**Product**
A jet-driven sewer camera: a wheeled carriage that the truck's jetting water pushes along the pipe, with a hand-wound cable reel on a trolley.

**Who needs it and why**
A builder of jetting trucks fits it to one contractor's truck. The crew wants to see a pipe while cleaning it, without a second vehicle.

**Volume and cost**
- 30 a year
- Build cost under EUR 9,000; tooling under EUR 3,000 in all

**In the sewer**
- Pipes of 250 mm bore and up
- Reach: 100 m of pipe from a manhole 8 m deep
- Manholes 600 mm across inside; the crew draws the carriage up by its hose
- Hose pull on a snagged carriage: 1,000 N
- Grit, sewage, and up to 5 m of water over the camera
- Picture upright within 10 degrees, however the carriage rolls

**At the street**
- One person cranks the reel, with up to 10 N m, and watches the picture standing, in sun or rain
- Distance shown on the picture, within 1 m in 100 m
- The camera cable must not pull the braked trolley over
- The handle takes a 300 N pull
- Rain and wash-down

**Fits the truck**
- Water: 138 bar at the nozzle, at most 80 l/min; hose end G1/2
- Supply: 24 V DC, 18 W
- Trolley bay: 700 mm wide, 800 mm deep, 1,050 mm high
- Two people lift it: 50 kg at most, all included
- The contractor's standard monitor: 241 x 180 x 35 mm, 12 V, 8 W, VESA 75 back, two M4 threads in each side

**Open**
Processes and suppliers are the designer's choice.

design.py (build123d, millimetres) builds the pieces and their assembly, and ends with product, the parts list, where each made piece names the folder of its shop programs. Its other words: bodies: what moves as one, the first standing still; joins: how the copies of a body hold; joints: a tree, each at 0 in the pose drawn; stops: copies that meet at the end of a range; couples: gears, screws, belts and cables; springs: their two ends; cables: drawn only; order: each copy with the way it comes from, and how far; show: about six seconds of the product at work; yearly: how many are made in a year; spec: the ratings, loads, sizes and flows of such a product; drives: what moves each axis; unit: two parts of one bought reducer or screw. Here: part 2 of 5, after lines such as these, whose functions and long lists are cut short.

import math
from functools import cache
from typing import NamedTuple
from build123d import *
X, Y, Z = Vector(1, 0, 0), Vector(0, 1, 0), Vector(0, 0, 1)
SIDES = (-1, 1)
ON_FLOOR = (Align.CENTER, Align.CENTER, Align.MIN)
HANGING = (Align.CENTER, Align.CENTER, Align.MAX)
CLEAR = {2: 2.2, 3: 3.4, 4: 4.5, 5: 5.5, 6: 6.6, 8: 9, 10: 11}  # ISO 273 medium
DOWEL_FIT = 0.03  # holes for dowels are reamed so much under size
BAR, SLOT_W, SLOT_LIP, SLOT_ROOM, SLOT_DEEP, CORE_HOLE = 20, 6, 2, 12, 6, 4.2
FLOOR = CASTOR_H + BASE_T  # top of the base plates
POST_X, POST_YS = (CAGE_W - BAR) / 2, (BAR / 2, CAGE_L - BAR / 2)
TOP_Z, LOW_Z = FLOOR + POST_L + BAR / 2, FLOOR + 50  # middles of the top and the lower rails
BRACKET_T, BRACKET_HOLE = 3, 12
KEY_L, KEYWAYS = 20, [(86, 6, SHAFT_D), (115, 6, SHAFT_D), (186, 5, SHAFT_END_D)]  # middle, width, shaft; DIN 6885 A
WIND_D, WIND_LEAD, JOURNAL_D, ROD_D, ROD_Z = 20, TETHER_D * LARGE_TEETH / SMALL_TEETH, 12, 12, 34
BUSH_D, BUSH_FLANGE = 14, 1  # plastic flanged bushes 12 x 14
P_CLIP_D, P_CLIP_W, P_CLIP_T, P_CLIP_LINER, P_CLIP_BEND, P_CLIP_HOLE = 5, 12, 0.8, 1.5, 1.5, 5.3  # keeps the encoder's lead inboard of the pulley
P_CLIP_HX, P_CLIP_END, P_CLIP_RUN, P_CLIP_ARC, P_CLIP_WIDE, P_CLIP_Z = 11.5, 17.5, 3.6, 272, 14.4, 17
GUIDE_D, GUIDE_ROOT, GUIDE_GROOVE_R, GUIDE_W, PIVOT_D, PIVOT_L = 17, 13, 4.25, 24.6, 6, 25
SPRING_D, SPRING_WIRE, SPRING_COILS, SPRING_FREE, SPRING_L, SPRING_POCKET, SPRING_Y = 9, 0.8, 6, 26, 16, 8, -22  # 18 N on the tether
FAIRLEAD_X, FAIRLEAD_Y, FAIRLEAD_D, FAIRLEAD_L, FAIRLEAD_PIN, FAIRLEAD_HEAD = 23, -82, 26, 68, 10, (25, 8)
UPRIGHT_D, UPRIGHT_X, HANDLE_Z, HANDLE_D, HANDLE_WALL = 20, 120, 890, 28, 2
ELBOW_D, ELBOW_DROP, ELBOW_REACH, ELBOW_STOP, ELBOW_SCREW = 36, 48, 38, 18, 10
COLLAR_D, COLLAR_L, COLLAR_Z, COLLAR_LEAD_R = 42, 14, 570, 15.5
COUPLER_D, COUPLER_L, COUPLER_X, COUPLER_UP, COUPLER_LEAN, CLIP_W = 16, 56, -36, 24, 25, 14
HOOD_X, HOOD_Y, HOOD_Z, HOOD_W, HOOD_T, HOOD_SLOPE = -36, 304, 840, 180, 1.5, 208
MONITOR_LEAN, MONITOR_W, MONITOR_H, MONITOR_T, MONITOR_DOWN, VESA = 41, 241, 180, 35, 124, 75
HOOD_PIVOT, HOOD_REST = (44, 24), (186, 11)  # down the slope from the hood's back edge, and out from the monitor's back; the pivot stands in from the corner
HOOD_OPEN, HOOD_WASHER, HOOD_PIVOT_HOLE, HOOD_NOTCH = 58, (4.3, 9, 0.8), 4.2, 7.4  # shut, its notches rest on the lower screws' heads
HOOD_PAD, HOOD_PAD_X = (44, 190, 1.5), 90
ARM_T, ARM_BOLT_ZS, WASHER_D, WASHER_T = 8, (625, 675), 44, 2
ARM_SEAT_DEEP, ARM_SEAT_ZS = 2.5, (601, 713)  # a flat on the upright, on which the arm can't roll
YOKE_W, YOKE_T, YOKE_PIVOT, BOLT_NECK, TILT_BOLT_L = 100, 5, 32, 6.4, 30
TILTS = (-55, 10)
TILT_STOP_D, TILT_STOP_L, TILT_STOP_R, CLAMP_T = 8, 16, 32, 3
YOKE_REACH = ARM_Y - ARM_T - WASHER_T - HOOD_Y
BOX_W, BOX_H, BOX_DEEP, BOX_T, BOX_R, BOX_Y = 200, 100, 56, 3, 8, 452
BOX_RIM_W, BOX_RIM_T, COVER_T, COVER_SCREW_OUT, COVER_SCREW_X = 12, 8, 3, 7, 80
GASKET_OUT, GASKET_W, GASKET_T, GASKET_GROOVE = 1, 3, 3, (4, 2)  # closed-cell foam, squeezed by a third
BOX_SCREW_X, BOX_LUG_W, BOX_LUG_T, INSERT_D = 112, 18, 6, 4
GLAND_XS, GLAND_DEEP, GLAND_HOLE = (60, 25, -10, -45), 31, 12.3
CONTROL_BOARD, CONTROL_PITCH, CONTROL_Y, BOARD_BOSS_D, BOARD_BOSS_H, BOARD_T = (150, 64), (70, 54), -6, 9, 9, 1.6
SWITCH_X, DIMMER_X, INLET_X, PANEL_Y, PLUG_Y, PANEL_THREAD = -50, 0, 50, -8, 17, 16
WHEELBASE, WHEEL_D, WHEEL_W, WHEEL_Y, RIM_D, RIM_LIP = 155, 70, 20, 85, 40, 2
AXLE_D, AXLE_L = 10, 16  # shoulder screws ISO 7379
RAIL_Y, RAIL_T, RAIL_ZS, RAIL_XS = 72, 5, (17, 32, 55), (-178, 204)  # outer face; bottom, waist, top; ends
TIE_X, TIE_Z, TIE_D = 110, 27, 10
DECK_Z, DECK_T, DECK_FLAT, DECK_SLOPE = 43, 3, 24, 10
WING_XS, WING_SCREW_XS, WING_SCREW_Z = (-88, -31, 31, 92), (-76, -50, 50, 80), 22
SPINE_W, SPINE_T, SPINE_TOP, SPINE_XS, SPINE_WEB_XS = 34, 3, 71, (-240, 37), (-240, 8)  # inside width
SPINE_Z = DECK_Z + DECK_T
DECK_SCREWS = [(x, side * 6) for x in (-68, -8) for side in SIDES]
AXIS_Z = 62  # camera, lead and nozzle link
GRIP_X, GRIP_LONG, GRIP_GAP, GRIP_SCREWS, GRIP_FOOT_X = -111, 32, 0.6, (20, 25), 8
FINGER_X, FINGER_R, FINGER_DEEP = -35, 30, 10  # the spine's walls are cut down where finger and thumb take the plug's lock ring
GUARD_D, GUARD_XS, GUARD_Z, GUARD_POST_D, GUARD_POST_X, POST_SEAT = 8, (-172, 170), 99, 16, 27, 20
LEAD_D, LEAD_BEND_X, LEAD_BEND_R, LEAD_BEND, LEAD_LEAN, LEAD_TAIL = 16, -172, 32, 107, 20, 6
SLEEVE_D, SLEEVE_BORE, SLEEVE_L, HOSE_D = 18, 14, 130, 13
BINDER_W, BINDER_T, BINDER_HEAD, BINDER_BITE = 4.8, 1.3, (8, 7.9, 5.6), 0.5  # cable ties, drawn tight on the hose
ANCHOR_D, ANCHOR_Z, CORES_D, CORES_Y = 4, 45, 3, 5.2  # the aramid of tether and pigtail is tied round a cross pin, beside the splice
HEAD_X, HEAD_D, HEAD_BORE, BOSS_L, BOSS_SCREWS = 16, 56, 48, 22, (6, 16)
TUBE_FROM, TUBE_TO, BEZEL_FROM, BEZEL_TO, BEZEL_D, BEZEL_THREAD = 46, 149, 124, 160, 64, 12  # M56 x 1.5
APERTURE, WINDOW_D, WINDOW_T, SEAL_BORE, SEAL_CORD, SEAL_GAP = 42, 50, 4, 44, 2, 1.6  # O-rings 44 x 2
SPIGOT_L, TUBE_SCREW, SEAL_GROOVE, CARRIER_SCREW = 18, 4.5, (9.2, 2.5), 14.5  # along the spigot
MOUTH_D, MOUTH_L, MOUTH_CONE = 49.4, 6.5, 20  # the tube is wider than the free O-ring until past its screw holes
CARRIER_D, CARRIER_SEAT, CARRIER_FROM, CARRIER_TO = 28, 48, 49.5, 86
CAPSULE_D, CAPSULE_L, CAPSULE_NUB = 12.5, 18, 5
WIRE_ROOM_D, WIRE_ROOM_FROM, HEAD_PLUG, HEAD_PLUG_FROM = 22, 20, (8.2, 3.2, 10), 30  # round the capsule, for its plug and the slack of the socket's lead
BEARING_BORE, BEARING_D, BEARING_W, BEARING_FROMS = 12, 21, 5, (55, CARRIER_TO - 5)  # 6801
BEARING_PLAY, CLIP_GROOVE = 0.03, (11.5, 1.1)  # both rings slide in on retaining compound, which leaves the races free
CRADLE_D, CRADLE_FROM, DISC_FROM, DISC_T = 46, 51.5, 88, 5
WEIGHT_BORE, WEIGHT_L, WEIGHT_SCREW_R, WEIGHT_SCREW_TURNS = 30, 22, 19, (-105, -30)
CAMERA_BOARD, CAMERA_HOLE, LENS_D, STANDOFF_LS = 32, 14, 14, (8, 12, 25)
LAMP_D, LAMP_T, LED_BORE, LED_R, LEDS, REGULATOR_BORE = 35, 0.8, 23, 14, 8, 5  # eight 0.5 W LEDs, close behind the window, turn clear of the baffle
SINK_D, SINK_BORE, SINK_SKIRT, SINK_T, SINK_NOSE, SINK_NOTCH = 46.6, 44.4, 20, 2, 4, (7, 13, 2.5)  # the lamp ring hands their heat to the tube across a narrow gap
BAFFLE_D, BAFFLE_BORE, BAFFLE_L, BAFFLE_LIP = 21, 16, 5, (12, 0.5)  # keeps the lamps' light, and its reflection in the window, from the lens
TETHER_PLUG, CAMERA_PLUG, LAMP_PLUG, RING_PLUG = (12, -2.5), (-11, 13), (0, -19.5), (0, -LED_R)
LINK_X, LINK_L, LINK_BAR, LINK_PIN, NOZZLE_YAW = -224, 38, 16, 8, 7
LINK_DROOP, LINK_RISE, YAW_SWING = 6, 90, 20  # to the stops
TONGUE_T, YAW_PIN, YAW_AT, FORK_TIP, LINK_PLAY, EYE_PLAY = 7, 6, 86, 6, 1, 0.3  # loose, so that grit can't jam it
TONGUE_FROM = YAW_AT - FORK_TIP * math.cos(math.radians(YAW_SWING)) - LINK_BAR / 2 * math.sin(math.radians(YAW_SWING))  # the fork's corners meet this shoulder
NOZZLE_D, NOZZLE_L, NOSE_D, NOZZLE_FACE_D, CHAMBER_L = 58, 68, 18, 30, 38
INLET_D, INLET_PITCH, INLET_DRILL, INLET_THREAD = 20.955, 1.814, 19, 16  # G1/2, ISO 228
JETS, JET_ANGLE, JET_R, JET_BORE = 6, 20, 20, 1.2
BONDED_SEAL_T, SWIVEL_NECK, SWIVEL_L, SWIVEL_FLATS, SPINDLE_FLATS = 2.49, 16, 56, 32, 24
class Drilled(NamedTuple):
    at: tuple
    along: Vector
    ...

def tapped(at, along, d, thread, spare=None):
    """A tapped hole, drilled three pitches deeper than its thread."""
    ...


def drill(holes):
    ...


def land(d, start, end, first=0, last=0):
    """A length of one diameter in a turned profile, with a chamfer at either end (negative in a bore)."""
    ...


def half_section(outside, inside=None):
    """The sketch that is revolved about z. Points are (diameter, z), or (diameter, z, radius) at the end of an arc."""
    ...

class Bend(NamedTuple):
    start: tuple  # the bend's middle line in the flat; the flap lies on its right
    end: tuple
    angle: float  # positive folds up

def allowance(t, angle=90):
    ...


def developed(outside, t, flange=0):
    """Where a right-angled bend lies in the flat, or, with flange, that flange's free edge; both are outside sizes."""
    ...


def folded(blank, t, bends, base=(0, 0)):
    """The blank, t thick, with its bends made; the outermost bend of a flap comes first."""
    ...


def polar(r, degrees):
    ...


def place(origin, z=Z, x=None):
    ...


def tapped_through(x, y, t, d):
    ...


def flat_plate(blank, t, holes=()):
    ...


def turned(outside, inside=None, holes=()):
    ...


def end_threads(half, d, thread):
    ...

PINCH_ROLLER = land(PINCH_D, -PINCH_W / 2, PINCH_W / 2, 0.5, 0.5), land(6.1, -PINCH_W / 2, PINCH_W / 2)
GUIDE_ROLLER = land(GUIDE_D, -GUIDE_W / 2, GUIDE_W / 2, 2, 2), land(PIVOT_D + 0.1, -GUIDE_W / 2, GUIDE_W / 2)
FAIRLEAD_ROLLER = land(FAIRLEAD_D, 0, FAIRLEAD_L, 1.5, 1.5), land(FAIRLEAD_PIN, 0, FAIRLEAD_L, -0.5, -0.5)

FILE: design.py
FAIRLEAD_POST = land(FAIRLEAD_PIN - 0.1, 0, FAIRLEAD_L + 0.6, 0.3) + land(FAIRLEAD_HEAD[0], FAIRLEAD_L + 0.6, FAIRLEAD_L + FAIRLEAD_HEAD[1], 0.5, 1)
FAIRLEAD_THREAD = tapped((0, 0, 0), Z, 6, 15)


@cache
def make_pinch_roller():
    return turned(*PINCH_ROLLER)


@cache
def make_guide_roller():
    with BuildPart() as roller:
        revolve(half_section(*GUIDE_ROLLER))
        Torus(GUIDE_ROOT / 2 + GUIDE_GROOVE_R, GUIDE_GROOVE_R, mode=Mode.SUBTRACT)  # the groove is as round as the tether
    return roller.part


@cache
def make_fairlead_roller():
    return turned(*FAIRLEAD_ROLLER)


@cache
def make_fairlead_post():
    return turned(FAIRLEAD_POST, holes=[FAIRLEAD_THREAD])


@cache
def make_pinch_spring():
    return turned(land(SPRING_D, 0, SPRING_L), land(SPRING_D - 2 * SPRING_WIRE, 0, SPRING_L))


# ---------------------------------------------------------------- handle
UPRIGHT_L, HANDLE_L = HANDLE_Z - ELBOW_STOP - FLOOR, 2 * (UPRIGHT_X - ELBOW_STOP)
UPRIGHT_BOLT_ZS = (FLOOR + BAR / 2, TOP_Z)
UPRIGHT_HOLES = [Drilled((0, UPRIGHT_D / 2, z - FLOOR), -Y, CLEAR[5], UPRIGHT_D + 1) for z in (*UPRIGHT_BOLT_ZS, *ARM_BOLT_ZS)]
UPRIGHT_HOLES += [Drilled((0, UPRIGHT_D / 2, HANDLE_Z - ELBOW_DROP + ELBOW_SCREW - FLOOR), -Y, CLEAR[4], UPRIGHT_D + 1)]
HANDLE_BAR_HOLES = [Drilled((0, HANDLE_D / 2, HANDLE_L / 2 + s * (UPRIGHT_X - ELBOW_REACH + ELBOW_SCREW)), -Y, CLEAR[4], HANDLE_D + 1) for s in SIDES]


def arm_seat():
    low, high = ARM_SEAT_ZS
    with BuildSketch(Plane((0, -UPRIGHT_D / 2, (low + high) / 2 - FLOOR), x_dir=Z, z_dir=-Y)) as seat:
        SlotOverall(high - low, 16)
    return seat.sketch


@cache
def make_upright():
    with BuildPart() as upright:
        Cylinder(UPRIGHT_D / 2, UPRIGHT_L, align=ON_FLOOR)
        extrude(arm_seat(), ARM_SEAT_DEEP, dir=Y, mode=Mode.SUBTRACT)
        drill(UPRIGHT_HOLES)
    return upright.part


@cache
def make_handle_bar():
    return turned(land(HANDLE_D, 0, HANDLE_L), land(HANDLE_D - 2 * HANDLE_WALL, 0, HANDLE_L), HANDLE_BAR_HOLES)


ELBOW_SEAT = ELBOW_D / 2 - 1
ELBOW_SCREWS = [Z * (ELBOW_SCREW - ELBOW_DROP), X * (ELBOW_SCREW - ELBOW_REACH)]


@cache
def make_elbow():
    with BuildPart() as elbow:
        Sphere(ELBOW_D / 2 + 0.5)
        for way, length, d in ((-Z, ELBOW_DROP, ELBOW_D - 0.4), (-X, ELBOW_REACH, ELBOW_D)):
            with BuildSketch(Plane((0, 0, 0), z_dir=way)):
                Circle(d / 2)
            extrude(amount=length)
        for way, length, bore in ((-Z, ELBOW_DROP, UPRIGHT_D), (-X, ELBOW_REACH, HANDLE_D)):
            drill([Drilled(way * length, -way, bore + 0.4, length - ELBOW_STOP, sink=bore + 2, flat=True)])
        for at in ELBOW_SCREWS:
            drill([Drilled(at + Y * s * ELBOW_SEAT, Y * s, 10, 2, flat=True) for s in SIDES] + [Drilled(at - Y * ELBOW_D, Y, CLEAR[4], 2 * ELBOW_D)])
    return elbow.part


@cache
def make_coupler_clip():
    with BuildPart() as clip:
        with BuildSketch() as rings:
            Circle(HANDLE_D / 2 + 3)
            with Locations((COUPLER_UP, 0)):
                Circle(COUPLER_D / 2 + 3)
            fillet(rings.vertices().filter_by(lambda v: abs(v.Y) > 1), 3)
            Circle(HANDLE_D / 2 + 0.1, mode=Mode.SUBTRACT)
            with Locations((COUPLER_UP, 0)):
                Circle(COUPLER_D / 2 + 0.1, mode=Mode.SUBTRACT)
        extrude(amount=CLIP_W)
    return clip.part


LEAD_COLLAR = land(COLLAR_D, 0, COLLAR_L, 1.5, 1.5), land(UPRIGHT_D + 0.3, 0, COLLAR_L, -0.5, -0.5)
LEAD_COLLAR_HOLES = [tapped((-COLLAR_D / 2, 0, COLLAR_L / 2), X, 5, 13, 2), Drilled((0, COLLAR_LEAD_R, COLLAR_L), -Z, 6.5, COLLAR_L + 1)]


@cache
def make_lead_collar():
    return turned(*LEAD_COLLAR, LEAD_COLLAR_HOLES)


# ---------------------------------------------------------------- monitor mount and hood
SCREEN_WAY = Vector(*polar(1, MONITOR_LEAN)).rotate(Axis.X, 90)  # the way that the screen looks
DOWN_SLOPE = Y.cross(SCREEN_WAY)
MONITOR_AT = Vector(HOOD_X, HOOD_Y, HOOD_Z) + DOWN_SLOPE * MONITOR_DOWN
TILT_AT = MONITOR_AT - SCREEN_WAY * YOKE_PIVOT + Y * YOKE_REACH
MONITOR_ARM_HOLES = [tapped_through(UPRIGHT_X - TILT_AT.X, z - TILT_AT.Z, ARM_T, 5) for z in ARM_BOLT_ZS]
MONITOR_ARM_HOLES += [Drilled((0, 0, ARM_T), -Z, 6.1, ARM_T + 1)]


def monitor_arm_blank():
    x, (low, high) = UPRIGHT_X - TILT_AT.X + 12, (z - TILT_AT.Z for z in ARM_BOLT_ZS)
    play = 0.3
    back, forward = (tilt - s * math.degrees(play / TILT_STOP_R) for tilt, s in zip(TILTS, SIDES))
    with BuildSketch() as blank:
        Polygon((x, low - 15), (x, high + 15), (22, 26), (-26, 26), (-26, -22), (22, low - 15), align=None)
        fillet(blank.vertices(), 10)
        with BuildLine(mode=Mode.PRIVATE) as sweep_of_stop:
            CenterArc((0, 0), TILT_STOP_R, MONITOR_LEAN - 90 - forward, forward - back)
        SlotArc(sweep_of_stop.edges()[0], TILT_STOP_D + 2 * play, mode=Mode.SUBTRACT)
    return blank.sketch


@cache
def make_monitor_arm():
    return flat_plate(monitor_arm_blank(), ARM_T, MONITOR_ARM_HOLES)


YOKE_BENDS = [Bend((developed(YOKE_REACH, YOKE_T), -YOKE_W), (developed(YOKE_REACH, YOKE_T), YOKE_W), 90)]
YOKE_HOLES = [tapped((YOKE_REACH, TILT_STOP_R, YOKE_PIVOT), -X, 6, YOKE_T + 2)]


def monitor_yoke_blank():
    with BuildSketch() as blank:
        with Locations((-YOKE_W / 2, 0)):
            RectangleRounded(YOKE_W / 2 + developed(YOKE_REACH, YOKE_T, YOKE_PIVOT + WASHER_D / 2 + 2), YOKE_W, 10, align=(Align.MIN, Align.CENTER))
        with GridLocations(VESA, VESA, 2, 2):  # VESA 75
            Circle(CLEAR[4] / 2, mode=Mode.SUBTRACT)
        with Locations((developed(YOKE_REACH, YOKE_T, YOKE_PIVOT), 0)):
            Rectangle(BOLT_NECK + 0.2, BOLT_NECK + 0.2, mode=Mode.SUBTRACT)  # carriage bolt DIN 603
    return blank.sketch


@cache
def make_monitor_yoke():
    with BuildPart() as yoke:
        add(folded(monitor_yoke_blank(), YOKE_T, YOKE_BENDS))
        drill(YOKE_HOLES)
    return yoke.part


def friction_washer_blank():
    with BuildSketch() as blank:
        Circle(WASHER_D / 2)
        Circle(BOLT_NECK * 0.75, mode=Mode.SUBTRACT)
    return blank.sketch


@cache
def make_friction_washer():
    return flat_plate(friction_washer_blank(), WASHER_T)


def clamp_plate_blank():
    """The stop screw carries it round with the yoke, so that tilting doesn't turn the knob."""
    with BuildSketch() as blank:
        Circle(WASHER_D / 2)
        SlotCenterPoint((TILT_STOP_R / 2, 0), (TILT_STOP_R, 0), 2.5 * TILT_STOP_D)
        fillet(blank.vertices().filter_by(lambda v: 0 < v.X < WASHER_D / 2), 6)
        Circle(CLEAR[6] / 2, mode=Mode.SUBTRACT)
        with Locations((TILT_STOP_R, 0)):
            Circle(TILT_STOP_D / 2 + 0.2, mode=Mode.SUBTRACT)
    return blank.sketch


@cache
def make_clamp_plate():
    return flat_plate(clamp_plate_blank(), CLAMP_T)


HOOD_HALF, HOOD_BACK = MONITOR_W / 2 + HOOD_WASHER[2] + HOOD_T, 6
HOOD_BENDS = [Bend((HOOD_W / 2 + s * HOOD_W, s * developed(HOOD_HALF, HOOD_T)), (HOOD_W / 2 - s * HOOD_W, s * developed(HOOD_HALF, HOOD_T)), -90) for s in SIDES]


def on_cheek(down, out, side):
    """A place on the monitor's side, in the hood's flat."""
    spot = DOWN_SLOPE * down + SCREEN_WAY * out
    return spot.X, side * developed(HOOD_HALF, HOOD_T, -spot.Z)


def hood_blank():
    fold = developed(HOOD_HALF, HOOD_T, HOOD_BACK)
    with BuildSketch() as blank:
        Polygon((HOOD_BACK, -fold), on_cheek(HOOD_SLOPE + 6, 1, -1), (HOOD_W, -fold), (HOOD_W, fold), on_cheek(HOOD_SLOPE + 6, 1, 1), (HOOD_BACK, fold), align=None)
        fillet(blank.vertices().filter_by(lambda v: abs(v.Y) > fold + 1), 5)
        with Locations(*(on_cheek(*HOOD_PIVOT, s) for s in SIDES)):
            Circle(HOOD_PIVOT_HOLE / 2, mode=Mode.SUBTRACT)
        for s in SIDES:  # each notch follows the swing, out through the cheek's back edge
            pivot, rest = (Vector(on_cheek(*spot, s)) for spot in (HOOD_PIVOT, HOOD_REST))
            with BuildLine(mode=Mode.PRIVATE) as swing:
                CenterArc(pivot, (rest - pivot).length, math.degrees(math.atan2(rest.Y - pivot.Y, rest.X - pivot.X)), s * 8)
            SlotArc(swing.edges()[0], HOOD_NOTCH, mode=Mode.SUBTRACT)
    return blank.sketch


@cache
def make_hood():
    with BuildPart() as hood:
        add(folded(hood_blank(), HOOD_T, HOOD_BENDS, base=(HOOD_W / 2, 0)))
    return hood.part


def hood_pad_blank():
    with BuildSketch() as blank:
        RectangleRounded(*HOOD_PAD[:2], 2)
    return blank.sketch


@cache
def make_hood_pad():
    return flat_plate(hood_pad_blank(), HOOD_PAD[2])


# ---------------------------------------------------------------- control box
CONTROL_SPOTS = [(u * CONTROL_PITCH[0], v * CONTROL_PITCH[1] / 2) for u in (-1, 0, 1) for v in SIDES]
CONTROL_SCREWS = [(x, CONTROL_Y + y) for x, y in CONTROL_SPOTS]
COVER_SCREWS = [(u * COVER_SCREW_X, v * (BOX_H / 2 + COVER_SCREW_OUT)) for u in (-1, 0, 1) for v in SIDES] + [(s * (BOX_W / 2 + COVER_SCREW_OUT), 0) for s in SIDES]
BOX_LUG_Z = POST_YS[1] - BOX_Y
BOX_HOLES = [Drilled((x, y, BOARD_BOSS_H), -Z, INSERT_D, 5.5, flat=True) for x, y in CONTROL_SCREWS]
BOX_HOLES += [Drilled((x, y, BOX_DEEP), -Z, INSERT_D, BOX_RIM_T, flat=True) for x, y in COVER_SCREWS]  # outside the gasket
BOX_HOLES += [Drilled((x, BOX_H / 2, GLAND_DEEP), -Y, GLAND_HOLE, BOX_T, flat=True) for x in GLAND_XS]
BOX_HOLES += [Drilled((s * BOX_SCREW_X, -BOX_H / 2, BOX_LUG_Z), Y, CLEAR[5], BOX_LUG_T, flat=True) for s in SIDES]


def box_size(out):
    """Width, height and corner radius of an outline so far outside the walls."""
    return BOX_W + 2 * out, BOX_H + 2 * out, BOX_R + out


def gasket_ring(width):
    with BuildSketch() as ring:
        RectangleRounded(*box_size(GASKET_OUT + width / 2))
        RectangleRounded(*box_size(GASKET_OUT - width / 2), mode=Mode.SUBTRACT)
    return ring.sketch


@cache
def make_control_box():
    with BuildPart() as box:
        with BuildSketch():
            RectangleRounded(*box_size(0))
        extrude(amount=BOX_DEEP)
        with BuildSketch(Plane.XY.offset(BOX_DEEP)):
            RectangleRounded(*box_size(BOX_RIM_W))
        extrude(amount=-BOX_RIM_T)
        with BuildSketch(Plane((0, -BOX_H / 2, BOX_LUG_Z), x_dir=X, z_dir=Y)):  # the lugs stand on the foot rail, outside the sealed room
            SlotOverall(2 * BOX_SCREW_X + BOX_LUG_W, BOX_LUG_W)
        extrude(amount=BOX_LUG_T)
        with BuildSketch(Plane.XY.offset(BOX_T)):
            RectangleRounded(*box_size(-BOX_T))
        extrude(amount=BOX_DEEP, mode=Mode.SUBTRACT)
        extrude(Pos(0, 0, BOX_DEEP) * gasket_ring(GASKET_GROOVE[0]), GASKET_GROOVE[1], dir=-Z, mode=Mode.SUBTRACT)
        with Locations(*CONTROL_SCREWS):
            Cylinder(BOARD_BOSS_D / 2, BOARD_BOSS_H, align=ON_FLOOR)
        drill(BOX_HOLES)
    return box.part


@cache
def make_box_gasket():
    return flat_plate(gasket_ring(GASKET_W), GASKET_T)


def box_cover_blank():
    with BuildSketch() as blank:
        RectangleRounded(*box_size(BOX_RIM_W))
        with Locations(*COVER_SCREWS):
            Circle(CLEAR[3] / 2, mode=Mode.SUBTRACT)
        for x, d in ((SWITCH_X, PANEL_THREAD + 0.2), (DIMMER_X, 7.3), (INLET_X, PANEL_THREAD + 0.2)):
            with Locations((x, PANEL_Y)):
                Circle(d / 2, mode=Mode.SUBTRACT)
    return blank.sketch


@cache
def make_box_cover():
    return flat_plate(box_cover_blank(), COVER_T)


@cache
def make_control_board():
    with BuildPart() as board:
        with BuildSketch():
            Rectangle(*CONTROL_BOARD)
            with Locations(*CONTROL_SPOTS):
                Circle(1.6, mode=Mode.SUBTRACT)
        extrude(amount=BOARD_T)
    return board.part


# ---------------------------------------------------------------- carriage frame
# The wings slope down from the deck's flat middle, and their ends fold down outside the side rails.
SLOPE = math.radians(DECK_SLOPE)
WING_RUN = (RAIL_Y - DECK_FLAT - DECK_T) / math.cos(SLOPE)
WING_KNEE = DECK_FLAT + allowance(DECK_T, DECK_SLOPE) + WING_RUN  # in the flat
WING_LEG_Z = DECK_Z - DECK_T - WING_RUN * math.sin(SLOPE)  # where the upright end begins


def on_wing_end(z):
    return WING_KNEE + allowance(DECK_T, 90 - DECK_SLOPE) + WING_LEG_Z - z


DECK_BENDS = [Bend((s * WHEELBASE, s * y), (-s * WHEELBASE, s * y), -angle)
              for y, angle in ((WING_KNEE + allowance(DECK_T, 90 - DECK_SLOPE) / 2, 90 - DECK_SLOPE), (DECK_FLAT + allowance(DECK_T, DECK_SLOPE) / 2, DECK_SLOPE))
              for s in SIDES]
GRIP_FEET = [(GRIP_X + s * GRIP_FOOT_X, 0) for s in SIDES]


def deck_blank():
    (a, b, c, d), edge, knee, root = WING_XS, on_wing_end(RAIL_ZS[0]), WING_KNEE - 4, DECK_FLAT + 5
    front, tail = SPINE_WEB_XS[1], GRIP_X - GRIP_LONG / 2 - 6
    half = [(tail, DECK_FLAT - 4), (a - 18, DECK_FLAT - 4), (a - 18, root), (a, knee), (a, edge), (b, edge), (b, knee - 9), (a + 2, root + 5),
            (a + 4, root + 1), (b + 10, knee - 10), (c, knee - 10), (c, edge), (d, edge), (d, knee), (d - 10, root + 2), (front, root + 2)]
    with BuildSketch() as blank:
        Polygon(*((x, -y) for x, y in half), *half[::-1], align=None)
        fillet(blank.vertices().filter_by(lambda v: abs(v.Y) > edge - 1 or v.X < tail + 1), 3)
        with Locations(*DECK_SCREWS, *GRIP_FEET, *((x, s * on_wing_end(WING_SCREW_Z)) for x in WING_SCREW_XS for s in SIDES)):
            Circle(CLEAR[4] / 2, mode=Mode.SUBTRACT)
    return blank.sketch


@cache
def make_deck():
    with BuildPart() as deck:
        add(folded(deck_blank(), DECK_T, DECK_BENDS))
    return deck.part


SPINE_HALF = SPINE_W / 2 + SPINE_T
SPINE_BENDS = [Bend((SPINE_XS[s > 0] + s, s * developed(SPINE_HALF, SPINE_T)), (SPINE_XS[s < 0] - s, s * developed(SPINE_HALF, SPINE_T)), 90) for s in SIDES]
SPINE_HOLES = [Drilled((x, SPINE_HALF, AXIS_Z - SPINE_Z), -Y, d, 2 * SPINE_HALF + 1)
               for x, d in ((LINK_X, LINK_PIN + 0.1), *((HEAD_X + z, CLEAR[4]) for z in BOSS_SCREWS))]


def spine_blank():
    ear, top = (developed(SPINE_HALF, SPINE_T, z - SPINE_Z) for z in (2 * AXIS_Z - SPINE_TOP, SPINE_TOP))
    with BuildSketch() as blank:
        with Locations((sum(SPINE_WEB_XS) / 2, 0)):
            Rectangle(SPINE_WEB_XS[1] - SPINE_WEB_XS[0], ear + top)
        with Locations(*((sum(SPINE_XS) / 2, s * (ear + top) / 2) for s in SIDES)):
            RectangleRounded(SPINE_XS[1] - SPINE_XS[0], top - ear, 4)
        with Locations(*((FINGER_X, s * (top + FINGER_R - FINGER_DEEP)) for s in SIDES)):
            Circle(FINGER_R, mode=Mode.SUBTRACT)
        with Locations(*DECK_SCREWS, *GRIP_FEET):
            Circle(CLEAR[4] / 2, mode=Mode.SUBTRACT)
    return blank.sketch


@cache
def make_spine():
    with BuildPart() as spine:
        add(folded(spine_blank(), SPINE_T, SPINE_BENDS))
        drill(SPINE_HOLES)
    return spine.part


AXLE_XS = (-WHEELBASE, 0, WHEELBASE)
SIDE_RAIL_HOLES = [tapped_through(x, WHEEL_D / 2, RAIL_T, 8) for x in AXLE_XS] + [tapped_through(x, WING_SCREW_Z, RAIL_T, 4) for x in WING_SCREW_XS]


def side_rail_blank():
    (low, waist, top), (tail, nose) = RAIL_ZS, RAIL_XS
    with BuildSketch() as blank:
        Polygon((tail, low + 8), (tail + 20, low), (nose - 36, low), (nose, top - 16), (nose, top), (TIE_X - 4, top), (WING_XS[3] + 3, waist), (20, waist),
                (11, waist + 15), (-11, waist + 15), (-20, waist), (WING_XS[0] - 6, waist), (-TIE_X + 4, top), (tail, top), align=None)
        fillet(blank.vertices(), 6)
        with Locations(*((s * TIE_X, TIE_Z) for s in SIDES)):
            Circle(CLEAR[5] / 2, mode=Mode.SUBTRACT)
    return blank.sketch


@cache
def make_side_rail():
    return flat_plate(side_rail_blank(), RAIL_T, SIDE_RAIL_HOLES)


CROSS_TIE, CROSS_TIE_HOLES = land(TIE_D, RAIL_T - RAIL_Y, RAIL_Y - RAIL_T, 0.5, 0.5), end_threads(RAIL_Y - RAIL_T, 5, 10)


@cache
def make_cross_tie():
    return turned(CROSS_TIE, holes=CROSS_TIE_HOLES)


# The wheel's origin is the middle of its tread; its hub runs on the shoulder of the axle screw.
HUB_IN, HUB_OUT, HUB_SEAT, TYRE_RIB = RAIL_Y - WHEEL_Y + 0.2, WHEEL_W / 2 - 1, RAIL_Y + AXLE_L - WHEEL_Y - 0.2, 6
WHEEL_HUB = (land(20, HUB_IN, -HUB_OUT, 0.5) + land(RIM_D + 2 * RIM_LIP, -HUB_OUT, -TYRE_RIB, 1) + land(RIM_D, -TYRE_RIB, TYRE_RIB)
             + land(RIM_D + 2 * RIM_LIP, TYRE_RIB, HUB_OUT, 0, 1), land(AXLE_D + 0.1, HUB_IN, HUB_SEAT, -0.5) + land(18, HUB_SEAT, HUB_OUT, 0, -1))


@cache
def make_wheel_hub():
    return turned(*WHEEL_HUB)


@cache
def make_tyre():
    crown, lip, half = WHEEL_D - WHEEL_W, RIM_D + 2 * RIM_LIP, WHEEL_W / 2
    with BuildPart() as tyre:
        revolve(half_section([(crown, -half), (WHEEL_D, 0, half), (crown, half, half)],
                             land(lip, -half, -TYRE_RIB, -1) + land(RIM_D - 0.4, -TYRE_RIB, TYRE_RIB) + land(lip, TYRE_RIB, half, 0, -1)))
    return tyre.part


# Split grip, which takes the pull of the tether off the socket; the origin of both halves lies on the lead's axis.
GRIP_W, GRIP_BOTTOM, GRIP_TOP, GRIP_SUNK = SPINE_W - 0.6, SPINE_Z + SPINE_T - AXIS_Z, POST_SEAT, 9.5
GRIP_CHAMFERS, GRIP_SQUEEZE = (2, 3), 0.9
GRIP_GROOVE_D, GRIP_GROOVE_W, GRIP_GROOVE_XS = 17, 4, (-9, 0, 9)  # the squeezed rubber swells into them
GRIP_SPOTS = [(u * GRIP_SCREWS[0] / 2, v * GRIP_SCREWS[1] / 2) for u in SIDES for v in SIDES]
GRIP_BASE_HOLES = [tapped((x, y, -GRIP_GAP / 2), -Z, 4, 7.5) for x, y in GRIP_SPOTS] + [tapped((s * GRIP_FOOT_X, 0, GRIP_BOTTOM), Z, 4, 7.5) for s in SIDES]
GRIP_CAP_HOLES = [hole for x, y in GRIP_SPOTS for hole in (Drilled((x, y, GRIP_TOP), -Z, 7.5, GRIP_SUNK, flat=True), Drilled((x, y, GRIP_TOP), -Z, CLEAR[4], GRIP_TOP + 1))]
GRIP_CAP_HOLES += [tapped((0, 0, GRIP_TOP), -Z, 5, 14.5)]


def grip_section(top):
    side, height, edge = (1, GRIP_TOP, GRIP_CHAMFERS[1]) if top else (-1, -GRIP_BOTTOM, GRIP_CHAMFERS[0])
    with BuildSketch(Plane.YZ) as section:
        with Locations((0, side * (height + GRIP_GAP / 2) / 2)):
            Rectangle(GRIP_W, height - GRIP_GAP / 2)
        chamfer(section.vertices().filter_by(lambda v: abs(v.Y) > GRIP_GAP), edge)
        with Locations((0, -side * GRIP_SQUEEZE)):
            Circle(LEAD_D / 2, mode=Mode.SUBTRACT)
    return section.sketch


@cache
def make_grip_base():
    with BuildPart() as base:
        extrude(grip_section(top=False), GRIP_LONG / 2, both=True)
        with Locations(*(place((x, 0, 0), X) for x in GRIP_GROOVE_XS)):
            Cylinder(GRIP_GROOVE_D / 2, GRIP_GROOVE_W, mode=Mode.SUBTRACT)
        drill(GRIP_BASE_HOLES)
    return base.part


@cache
def make_grip_cap():
    with BuildPart() as cap:
        extrude(grip_section(top=True), GRIP_LONG / 2, both=True)
        with Locations(*(place((x, 0, 0), X) for x in GRIP_GROOVE_XS)):
            Cylinder(GRIP_GROOVE_D / 2, GRIP_GROOVE_W, mode=Mode.SUBTRACT)
        drill(GRIP_CAP_HOLES)
    return cap.part


# Each post stands flat on its seat, and is pulled down by a cap screw that lies under the rod
GUARD_UP, POST_FOOT = GUARD_Z - AXIS_Z - POST_SEAT, 5
GUARD_POST_H = GUARD_UP + 7
GUARD_POST = land(GUARD_POST_D, 0, GUARD_POST_H, 0.3, 1)
GUARD_POST_WAY = [Drilled((0, 0, GUARD_POST_H), -Z, CLEAR[5], GUARD_POST_H + 2), Drilled((0, 0, GUARD_POST_H), -Z, 9, GUARD_POST_H - POST_FOOT, flat=True)]
GUARD_POST_HOLES = [Drilled((GUARD_POST_D / 2, 0, GUARD_UP), -X, GUARD_D + 0.4, GUARD_POST_D + 1), tapped((0, GUARD_POST_D / 2, GUARD_UP), -Y, 4, 6, 1.5)]
GUARD_ROD = land(GUARD_D, *GUARD_XS, 1.5, 1.5)
LEAD_SLEEVE = land(SLEEVE_D, 0, SLEEVE_L, 0.8, 0.8), land(SLEEVE_BORE, 0, SLEEVE_L, -0.5, -0.5)
ANCHOR_HOLE = Drilled((SLEEVE_D / 2, 0, ANCHOR_Z), -X, ANCHOR_D - DOWEL_FIT, SLEEVE_D + 2, reamed=True)


@cache
def make_guard_post():
    return turned(GUARD_POST, holes=GUARD_POST_WAY + GUARD_POST_HOLES)


@cache
def make_guard_rod():
    return turned(GUARD_ROD)


@cache
def make_lead_sleeve():
    return turned(*LEAD_SLEEVE, [ANCHOR_HOLE])


# ---------------------------------------------------------------- camera head: z along its axis, y up
SPIGOT_TO, SPIGOT_D, PILOT_D, PILOT_TO = TUBE_FROM + SPIGOT_L, HEAD_BORE - 0.08, MOUTH_D - 0.1, TUBE_FROM + MOUTH_L - 0.3
SEAL_BORE_FROM = TUBE_FROM + MOUTH_L + (MOUTH_D - HEAD_BORE) / 2 / math.tan(math.radians(MOUTH_CONE))
GROOVE_FROM, GROOVE_TO = TUBE_FROM + SEAL_GROOVE[0], TUBE_FROM + sum(SEAL_GROOVE)
BOSS_D, SOCKET_THREAD = 48, 10
TUBE_SCREW_WAYS = [Vector(*polar(1, turn)) for turn in (30, 150, 270)]
REAR_CAP = (land(BOSS_D, 0, BOSS_L, 1) + land(HEAD_D, BOSS_L, TUBE_FROM, 3) + land(PILOT_D, TUBE_FROM, PILOT_TO) + land(SPIGOT_D, PILOT_TO, GROOVE_FROM)
            + land(HEAD_BORE - 2 * SEAL_GAP, GROOVE_FROM, GROOVE_TO) + land(SPIGOT_D, GROOVE_TO, SPIGOT_TO, 0, 0.8))
CAP_BORE = land(WIRE_ROOM_D, WIRE_ROOM_FROM, CARRIER_SEAT) + land(CARRIER_D, CARRIER_SEAT, SPIGOT_TO, 0, -0.5)
SOCKET_HOLE = Drilled((0, 0, 0), Z, 12, WIRE_ROOM_FROM + 1, SOCKET_THREAD + 2.5, pitch=1.5)  # M12 x 1.5
REAR_CAP_HOLES = [tapped((s * SPINE_W / 2, 0, z), X * -s, 4, 6.5) for s in SIDES for z in BOSS_SCREWS]
REAR_CAP_HOLES += [tapped((0, POST_SEAT, GUARD_POST_X - HEAD_X), -Y, 5, 9.3, 1.3)]
REAR_CAP_HOLES += [tapped((0, -SPINE_W / 2, BOSS_SCREWS[1]), Y, 5, 9, 4)]  # test port
REAR_CAP_HOLES += [tapped(way * PILOT_D / 2 + Z * (TUBE_FROM + TUBE_SCREW), -way, 3, 6) for way in TUBE_SCREW_WAYS]
REAR_CAP_HOLES += [tapped((0, SPIGOT_D / 2, TUBE_FROM + CARRIER_SCREW), -Y, 3, 11.5)]


def boss_outline():
    with BuildSketch() as outline:
        with Locations((0, POST_SEAT)):
            RectangleRounded(SPINE_W, SPINE_W / 2 + POST_SEAT, 6, align=(Align.CENTER, Align.MAX))
    return outline.sketch


@cache
def make_rear_cap():
    with BuildPart() as cap:
        revolve(half_section(REAR_CAP))
        with BuildSketch():  # flat-sided, to lie between the spine's ears
            Circle(HEAD_D)
            add(boss_outline(), mode=Mode.SUBTRACT)
        extrude(amount=BOSS_L, mode=Mode.SUBTRACT)
        revolve(half_section(CAP_BORE), mode=Mode.SUBTRACT)
        drill([SOCKET_HOLE, *REAR_CAP_HOLES])
    return cap.part


THREAD_FROM, RELIEF_W, WALL_FROM, LIP_TO = TUBE_TO - BEZEL_THREAD, 3, TUBE_TO - 3, TUBE_TO + SEAL_GAP - 0.2
CAMERA_TUBE = (land(HEAD_D, TUBE_FROM, THREAD_FROM - RELIEF_W, 0.5) + land(HEAD_D - 2.4, THREAD_FROM - RELIEF_W, THREAD_FROM)
               + land(HEAD_D, THREAD_FROM, TUBE_TO, 0, 1) + land(SEAL_BORE, TUBE_TO, LIP_TO),
               land(MOUTH_D, TUBE_FROM, TUBE_FROM + MOUTH_L, -0.5) + land(HEAD_BORE, SEAL_BORE_FROM, WALL_FROM) + land(APERTURE, WALL_FROM, LIP_TO))
CAMERA_TUBE_HOLES = [Drilled(way * HEAD_D / 2 + Z * (TUBE_FROM + TUBE_SCREW), -way, 3.2, 5, sink=6.9) for way in TUBE_SCREW_WAYS]
WINDOW_FROM = TUBE_TO + SEAL_GAP
BEZEL = (land(BEZEL_D, BEZEL_FROM, BEZEL_TO, 1.5, 3),
         land(HEAD_D + 0.3, BEZEL_FROM, THREAD_FROM, -0.5) + land(HEAD_D, THREAD_FROM, TUBE_TO - RELIEF_W) + land(HEAD_D + 0.4, TUBE_TO - RELIEF_W, TUBE_TO)
         + land(WINDOW_D + 0.6, TUBE_TO, WINDOW_FROM + WINDOW_T) + land(APERTURE, WINDOW_FROM + WINDOW_T, BEZEL_TO, 0, -4))


@cache
def make_camera_tube():
    return turned(*CAMERA_TUBE, CAMERA_TUBE_HOLES)


@cache
def make_bezel():
    return turned(*BEZEL)


LENS_BAFFLE = land(BAFFLE_D, -BAFFLE_L, 0, 0.5), land(BAFFLE_BORE, -BAFFLE_L, -BAFFLE_LIP[1], -0.5) + land(BAFFLE_LIP[0], -BAFFLE_LIP[1], 0)


@cache
def make_lens_baffle():
    return turned(*LENS_BAFFLE)


REAR_SEAT, SEAT_D, SPINDLE_D = BEARING_FROMS[0] + BEARING_W, BEARING_D + BEARING_PLAY, BEARING_BORE - BEARING_PLAY
CARRIER = (land(CARRIER_D - 0.05, CARRIER_FROM, CARRIER_TO, 0.5, 0.5),
           land(SEAT_D, CARRIER_FROM, REAR_SEAT, -0.4) + land(18, REAR_SEAT, BEARING_FROMS[1]) + land(SEAT_D, BEARING_FROMS[1], CARRIER_TO, 0, -0.4))
CLIP_FROM, DISC_TO = BEARING_FROMS[0] - CLIP_GROOVE[1], DISC_FROM + DISC_T
CRADLE = (land(SPINDLE_D, CRADLE_FROM, CLIP_FROM, 0.4) + land(CLIP_GROOVE[0], CLIP_FROM, BEARING_FROMS[0]) + land(SPINDLE_D, BEARING_FROMS[0], CARRIER_TO)
          + land(14.5, CARRIER_TO, DISC_FROM) + land(CRADLE_D, DISC_FROM, DISC_TO, 0.3, 0.3), land(CAPSULE_NUB + 0.1, CRADLE_FROM, DISC_TO))
STANDOFF_SPOTS = [(s * CAMERA_HOLE, s * CAMERA_HOLE) for s in SIDES]
WEIGHT_SPOTS = [polar(WEIGHT_SCREW_R, turn) for turn in WEIGHT_SCREW_TURNS]
CRADLE_HOLES = [tapped((x, y, DISC_TO), -Z, 2, DISC_T + 1) for x, y in STANDOFF_SPOTS] + [Drilled((x, y, DISC_TO), -Z, CLEAR[3], DISC_T + 1) for x, y in WEIGHT_SPOTS]
WEIGHT_HOLES = [tapped((x, y, WEIGHT_L), -Z, 3, 8.5) for x, y in WEIGHT_SPOTS]


@cache
def make_carrier():
    return turned(*CARRIER)


@cache
def make_cradle():
    return turned(*CRADLE, CRADLE_HOLES)


def weight_outline():
    with BuildSketch() as outline:
        Circle(CRADLE_D / 2)
        Circle(WEIGHT_BORE / 2, mode=Mode.SUBTRACT)
        Rectangle(2 * CRADLE_D, CRADLE_D, align=(Align.CENTER, Align.MIN), mode=Mode.SUBTRACT)
        fillet(outline.vertices().group_by(Axis.Y)[-1], 1)
    return outline.sketch


@cache
def make_weight():
    return flat_plate(weight_outline(), WEIGHT_L, WEIGHT_HOLES)


@cache
def make_regulator_board():
    with BuildPart() as board:
        with BuildSketch():
            Circle(CRADLE_D / 2)
            Circle(REGULATOR_BORE / 2, mode=Mode.SUBTRACT)
            with Locations(*STANDOFF_SPOTS):
                Circle(CLEAR[2] / 2, mode=Mode.SUBTRACT)
        extrude(amount=BOARD_T)
    return board.part


@cache
def make_lamp_board():
    with BuildPart() as board:
        with BuildSketch():
            Circle(LAMP_D / 2)
            Circle(LED_BORE / 2, mode=Mode.SUBTRACT)
        extrude(amount=LAMP_T)
    return board.part


# The lamp ring's origin lies on the standoffs; its skirt reaches back over them, and its nose carries the lamp board.
SINK_TOP = SINK_T + SINK_NOSE
LAMP_RING = (land(SINK_D, -SINK_SKIRT, SINK_T, 0.3, 0.5) + land(LAMP_D, SINK_T, SINK_TOP, 0, 0.3),
             land(SINK_BORE, -SINK_SKIRT, 0, -0.3) + land(LED_BORE, 0, SINK_TOP))
LAMP_RING_HOLES = [Drilled((x, y, SINK_T), -Z, CLEAR[2], SINK_T + 0.5) for x, y in STANDOFF_SPOTS]


def plug_notch():
    """For the lamp board's plug and the finger that pushes it home."""
    with BuildSketch(Plane.XY.offset(SINK_TOP)) as notch:
        with Locations(RING_PLUG):
            RectangleRounded(*SINK_NOTCH)
    return notch.sketch


@cache
def make_lamp_ring():
    with BuildPart() as ring:
        revolve(half_section(*LAMP_RING))
        extrude(plug_notch(), SINK_TOP, dir=-Z, mode=Mode.SUBTRACT)
        drill(LAMP_RING_HOLES)
    return ring.part


# ---------------------------------------------------------------- nozzle
# The knuckle's origin is its pivot in the spine; the fork at -x takes the nozzle's tongue.
FORK_W, FORK_ROOT, FORK_END = TONGUE_T + 1.3 * LINK_PLAY, 14 - LINK_L, -LINK_L - FORK_TIP
KNUCKLE_PIN_HOLE = Drilled((-LINK_L, LINK_BAR / 2, 0), -Y, YAW_PIN - DOWEL_FIT, LINK_BAR + 2, reamed=True)
KNUCKLE_EYE = Drilled((0, 0, LINK_BAR / 2), -Z, LINK_PIN + EYE_PLAY, LINK_BAR + 1)
HEEL_XS, TOE_XS = (-15, -6), (4, 8)  # where the knuckle stands on the spine's floor, at the ends of its swing
SOLE_AT, SOLE_R = polar(12.5, -50), 10  # between them it is rounded clear of the floor


def knuckle_outline():
    half, floor = LINK_BAR / 2, SPINE_Z + SPINE_T - AXIS_Z
    feet = [Vector(x, floor).rotate(Axis.Z, turn) for xs, turn in ((HEEL_XS, -LINK_DROOP), (TOE_XS, LINK_RISE)) for x in xs]
    ankle = feet[0].X - half / 2
    with BuildSketch() as outline:
        Polygon((FORK_END, half), (FORK_END, -half), (ankle, -half), *feet[:2], SOLE_AT, *feet[2:], align=None)
        fillet(outline.vertices().filter_by(lambda v: abs(v.X - ankle) < 0.1), half / 2)
        fillet(outline.vertices().sort_by_distance(SOLE_AT)[0], SOLE_R)
        with Locations((FORK_ROOT, 0)):
            RectangleRounded(LINK_L, FORK_W, 3.5, align=(Align.MAX, Align.CENTER), mode=Mode.SUBTRACT)
    return outline.sketch


@cache
def make_knuckle():
    with BuildPart() as knuckle:
        extrude(knuckle_outline(), LINK_BAR / 2, both=True)
        drill([KNUCKLE_EYE, KNUCKLE_PIN_HOLE])
    return knuckle.part


SPACER_L = (SPINE_W - LINK_BAR - LINK_PLAY) / 2
LINK_SPACER = land(14, 0, SPACER_L, 0.5, 0.5), land(LINK_PIN + 0.2, 0, SPACER_L)


@cache
def make_link_spacer():
    return turned(*LINK_SPACER)


def shoulder_z(r):
    """The nozzle's rear shoulder stands square to the jets."""
    return (r - NOZZLE_FACE_D / 2) * math.tan(math.radians(JET_ANGLE))

NOZZLE = [(NOZZLE_FACE_D, 0), (49, shoulder_z(24.5)), (NOZZLE_D, 25, 54), (NOSE_D, NOZZLE_L, 56.5), *land(NOSE_D, NOZZLE_L, YAW_AT + 7, 0, 2)[1:]]
NOZZLE_INLET = Drilled((0, 0, 0), Z, INLET_D, CHAMBER_L, INLET_THREAD, pitch=INLET_PITCH, tap_drill=INLET_DRILL)
# No jet stands at the top, where the tether trails over the nozzle.
JET_SEATS = [Rot(0, 0, 360 / JETS * k) * Pos(JET_R, 0, shoulder_z(JET_R)) * Rot(0, 180 - JET_ANGLE, 0) for k in range(JETS)]
NOZZLE_HOLES = [Drilled(seat.position, -Plane(seat).z_dir, 6, 34, 10) for seat in JET_SEATS]
NOZZLE_EYE = Drilled((0, TONGUE_T / 2, YAW_AT), -Y, YAW_PIN + EYE_PLAY, TONGUE_T + 1)


@cache
def make_nozzle():
    with BuildPart() as nozzle:
        revolve(half_section(NOZZLE))
        for s in SIDES:
            with Locations((0, s * (TONGUE_T + NOSE_D) / 2, TONGUE_FROM)):
                Box(2 * NOSE_D, NOSE_D, NOZZLE_L, align=ON_FLOOR, mode=Mode.SUBTRACT)
        drill([NOZZLE_INLET, *NOZZLE_HOLES, NOZZLE_EYE])
    return nozzle.part


# ---------------------------------------------------------------- standard parts
def hexagon(flats, start, end, mode=Mode.ADD):
    extrude(Face(Wire.make_polygon([(*polar(flats / math.sqrt(3), 60 * k), start) for k in range(6)])), end - start, dir=Z, mode=mode)


KEY_SIZE = {2: 1.5, 3: 2.5, 4: 3, 5: 4, 6: 5}
SMALL_KEY = {3: 2, 4: 2.5, 5: 3, 6: 4}
NUT_FLATS = {4: 7, 5: 8, 6: 10, 7: 10, 8: 13, 10: 16, 12: 15}


def socket_screw(d, length, head, key, deep):
    with BuildPart() as screw:
        revolve(half_section(land(d, -length, head[0][1], 0.1 * d) + [p for p in head if p[0] != d]))
        hexagon(key, head[-1][1] - deep, head[-1][1], Mode.SUBTRACT)
    return screw.part


@cache
def make_cap_screw(d, length):
    return socket_screw(d, length, land({2: 3.8, 3: 5.5, 4: 7, 5: 8.5, 6: 10}[d], 0, d, 0, 0.08 * d), KEY_SIZE[d], 0.55 * d)


@cache
def make_button_screw(d, length):
    head = {3: 5.7, 4: 7.6, 5: 9.5, 6: 10.5}[d]
    return socket_screw(d, length, [(head, 0), (head, 0.08 * d), (0.76 * d, 0.55 * d, 0.6 * head)], SMALL_KEY[d], 0.33 * d)


@cache
def make_countersunk_screw(d, length):
    return socket_screw(d, length, [(d, -0.62 * d), (2.24 * d, 0)], SMALL_KEY[d], 0.4 * d)


@cache
def make_set_screw(d, length):
    with BuildPart() as screw:
        revolve(half_section(land(d, -length, 0, 0.12 * d)))
        hexagon(d / 2, -0.5 * length, 0, Mode.SUBTRACT)
    return screw.part


@cache
def make_hexagon_bolt(d, length):
    with BuildPart() as bolt:
        revolve(half_section(land(d, -length, 0, 0.6)))
        hexagon(NUT_FLATS[d], 0, {5: 3.5, 8: 5.3, 10: 6.4}[d])
    return bolt.part


SHOULDER_SCREWS = {6: (5, 9.5, 10, 4.5, 3), 8: (6, 11, 13, 5.5, 4), 10: (8, 13, 16, 7, 5)}  # ISO 7379: thread, its length, head, its height, key


@cache
def make_shoulder_screw(d, length):
    thread, reach, head, high, key = SHOULDER_SCREWS[d]
    with BuildPart() as screw:
        revolve(half_section(land(thread, -reach, 0, 0.5) + land(d - 0.02, 0, length) + land(head, length, length + high, 0, 0.6)))
        hexagon(key, length + high / 2, length + high, Mode.SUBTRACT)
    return screw.part


@cache
def make_nut(d, high, flats=0):
    with BuildPart() as nut:
        hexagon(flats or NUT_FLATS[d], 0, high)
        Hole(d / 2)
    return nut.part


@cache
def make_lock_nut(d, body, high):
    with BuildPart() as nut:
        hexagon(NUT_FLATS[d], 0, body)
        revolve(half_section([(0.94 * NUT_FLATS[d], body), (0.8 * NUT_FLATS[d], high)]))
        Hole(d / 2)
    return nut.part


@cache
def make_ring(bore, d, high):
    return turned(land(d, 0, high), land(bore, 0, high))


@cache
def make_pin(d, length):
    return turned(land(d, 0, length, 0.6, 0.6))


@cache
def make_insert(length):
    return turned(land(INSERT_D, -length, 0), land(3, -length, 0))


@cache
def make_cable_tie():
    r = HOSE_D / 2 - BINDER_BITE
    with BuildPart() as tie:
        with Locations((-r - BINDER_T / 2, 0, -r - BINDER_HEAD[2] / 2)):
            Box(*BINDER_HEAD)
            fillet(tie.edges().filter_by(Axis.Z), BINDER_HEAD[0] / 5)
            fillet(tie.faces().sort_by(Axis.Z)[0].edges(), BINDER_T / 3)
            Box(BINDER_T * 2, BINDER_W + 0.6, BINDER_HEAD[2], mode=Mode.SUBTRACT)  # the slot for the tail
            Box(BINDER_T, BINDER_W, BINDER_HEAD[2])  # the tail, cut flush
        with BuildSketch(Plane.XZ):
            Circle(r + BINDER_T)
            Rectangle(r + BINDER_T, r + BINDER_T, align=(Align.MAX, Align.MAX))
            Circle(r, mode=Mode.SUBTRACT)
            Rectangle(r, r, align=(Align.MAX, Align.MAX), mode=Mode.SUBTRACT)
        extrude(amount=BINDER_W / 2, both=True)
    return tie.part


@cache
def make_carriage_bolt():
    with BuildPart() as bolt:
        revolve(half_section(land(6, -TILT_BOLT_L, 0, 0.6) + [(16, 0), (16, 0.6), (0.2, 3.4, 13)]))
        Box(BOLT_NECK, BOLT_NECK, 4, align=HANGING)
    return bolt.part


@cache
def make_seal_lip():
    """The rubber that is bonded into the seal's steel ring."""
    return turned(land(24.05, 0, BONDED_SEAL_T), [(22.8, -0.37), (22.2, -0.37), (21.54, 0.75), (21.54, BONDED_SEAL_T - 0.75), (22.2, BONDED_SEAL_T + 0.37), (22.8, BONDED_SEAL_T + 0.37)])


@cache
def make_key(width):
    with BuildPart() as key:
        with BuildSketch():
            SlotOverall(KEY_L, width)
        extrude(amount=width)
    return key.part


@cache
def make_bush(length):
    return turned(land(BUSH_D, BUSH_FLANGE - length, 0, 0.4) + land(20, 0, BUSH_FLANGE), land(ROD_D + 0.07, BUSH_FLANGE - length, BUSH_FLANGE))


@cache
def make_o_ring(bore, cord):
    with BuildPart() as ring:
        Torus((bore + cord) / 2, cord / 2)
    return ring.part


@cache
def make_circlip():
    with BuildPart() as clip:
        with BuildSketch():
            with Locations((0, 0.3)):
                Circle(7.2)
            with Locations((-3.3, -7), (3.3, -7)):
                Circle(1.9)
                Circle(0.85, mode=Mode.SUBTRACT)
            Circle(CLIP_GROOVE[0] / 2, mode=Mode.SUBTRACT)
            Rectangle(2.6, 12, align=(Align.CENTER, Align.MAX), mode=Mode.SUBTRACT)
        extrude(amount=1)
    return clip.part


@cache
def make_board_standoff(length):
    with BuildPart() as standoff:
        hexagon(4, 0, length)
        Cylinder(1, 4.5, align=HANGING)
        drill([Drilled((0, 0, length), -Z, 2, 5, flat=True)])
    return standoff.part


@cache
def make_slot_nut():
    """Hammer nut: it goes in through the groove and turns across it. z = 0 is the profile's face, x the groove."""
    with BuildPart() as nut:
        revolve(half_section([(6.6, -5.3), (11, -3.2), (11, -SLOT_LIP), (SLOT_W - 0.2, -SLOT_LIP), (SLOT_W - 0.2, -1)], land(5, -5.3, -1)))
        Box(SLOT_W - 0.1, BAR, BAR, mode=Mode.INTERSECT)
    return nut.part


@cache
def make_corner_bracket():
    with BuildPart() as bracket:
        with BuildSketch():
            Polygon((0, 0), (BAR, 0), (BAR, BRACKET_T), (BRACKET_T, BAR), (0, BAR), align=None)
        extrude(amount=8.5, both=True)
        with Locations((BRACKET_T, BRACKET_T)):
            Box(BAR, BAR, 13, align=(Align.MIN, Align.MIN, Align.CENTER), mode=Mode.SUBTRACT)
        drill([Drilled(a * BRACKET_HOLE, b, CLEAR[5], BRACKET_T, flat=True) for a, b in ((X, Y), (Y, X))])
    return bracket.part


@cache
def make_end_cap():
    with BuildPart() as cap:
        with BuildSketch():
            RectangleRounded(BAR, BAR, 1)
        extrude(amount=3)
        chamfer(cap.edges().group_by(Axis.Z)[-1], 0.6)
        Cylinder(CORE_HOLE / 2 + 0.04, 5, align=HANGING)
    return cap.part


@cache
def make_star_knob(d, stud=0):
    """DIN 6336, with a stud or a threaded bush."""
    across, high = {6: (32, 21), 10: (63, 42)}[d]
    with BuildPart() as knob:
        with BuildSketch(Plane.XY.offset(high / 2)) as star:
            Circle(across / 2)
            with PolarLocations(across * 0.56, 7, start_angle=10):
                Circle(across * 0.15, mode=Mode.SUBTRACT)
        extrude(amount=high / 2)
        with Locations((0, 0, high - across * 0.9)):
            Sphere(across * 0.9, mode=Mode.INTERSECT)
        Cylinder(d + 1, high / 2, align=ON_FLOOR)
        if stud:
            revolve(half_section(land(d, -stud, 0, 0.6)))
        else:
            drill([Drilled((0, 0, 0), Z, d, 2 * d, flat=True)])
    return knob.part


@cache
def make_p_clip_band():
    r, b = P_CLIP_D / 2 + P_CLIP_LINER + P_CLIP_T / 2, P_CLIP_BEND + P_CLIP_T / 2  # to the middle of the band: the loop, the upper leg's bend
    zl, zu = r + P_CLIP_T / 2, 1.5 * P_CLIP_T + 0.2
    fall = math.asin((zl - zu - b) / (r + b))
    xb = (r + b) * math.cos(fall)
    deg = math.degrees(fall)
    with BuildPart() as band:
        with BuildLine(Plane.XZ) as path:
            Line((P_CLIP_END, P_CLIP_T / 2), (0, P_CLIP_T / 2))
            CenterArc((0, zl), r, -90, -270 - deg)
            CenterArc((xb, zu + b), b, 180 - deg, 90 + deg)
            Line((xb, zu), (P_CLIP_END, zu))
        with BuildSketch(Plane(origin=(P_CLIP_END, 0, P_CLIP_T / 2), x_dir=(0, 1, 0), z_dir=(-1, 0, 0))):
            Rectangle(P_CLIP_W, P_CLIP_T)
        sweep(path=path.line)
        with Locations((P_CLIP_HX, 0)):
            Cylinder(P_CLIP_HOLE / 2, 10, mode=Mode.SUBTRACT)
        fillet(band.edges().filter_by(Axis.Z).group_by(Axis.X)[-1], 0.4 * P_CLIP_W)  # the legs' rounded ends
    return band.part


@cache
def make_p_clip_liner():
    r = P_CLIP_D / 2 + P_CLIP_LINER  # the band's inside
    zl = r + P_CLIP_T
    with BuildPart() as liner:
        with BuildSketch(Plane.YZ) as channel:  # a channel that grips the band's edges
            with Locations((0, (P_CLIP_T + P_CLIP_LINER - 0.8) / 2)):
                Rectangle(P_CLIP_WIDE, P_CLIP_T + P_CLIP_LINER + 0.8)
            with Locations((0, P_CLIP_T / 2)):
                Rectangle(P_CLIP_W + 0.1, P_CLIP_T + 0.1, mode=Mode.SUBTRACT)
            with Locations((0, -0.5)):
                Rectangle(P_CLIP_W - 4, 1.2, mode=Mode.SUBTRACT)
        extrude(amount=P_CLIP_RUN)
        revolve(channel.sketch, axis=Axis((0, 0, zl), (0, 1, 0)), revolution_arc=P_CLIP_ARC)
        split(bisect_by=Plane.XY)  # the screw presses the lips flat on the face below
    return liner.part


@cache
def make_gland():
    with BuildPart() as gland:
        revolve(half_section(land(12, -8, 5.5) + [(16.7, 5.5), (16.7, 16), (12, 22, 9)]))
        hexagon(15, 0, 3.5)
        Hole(3.1)
    return gland.part
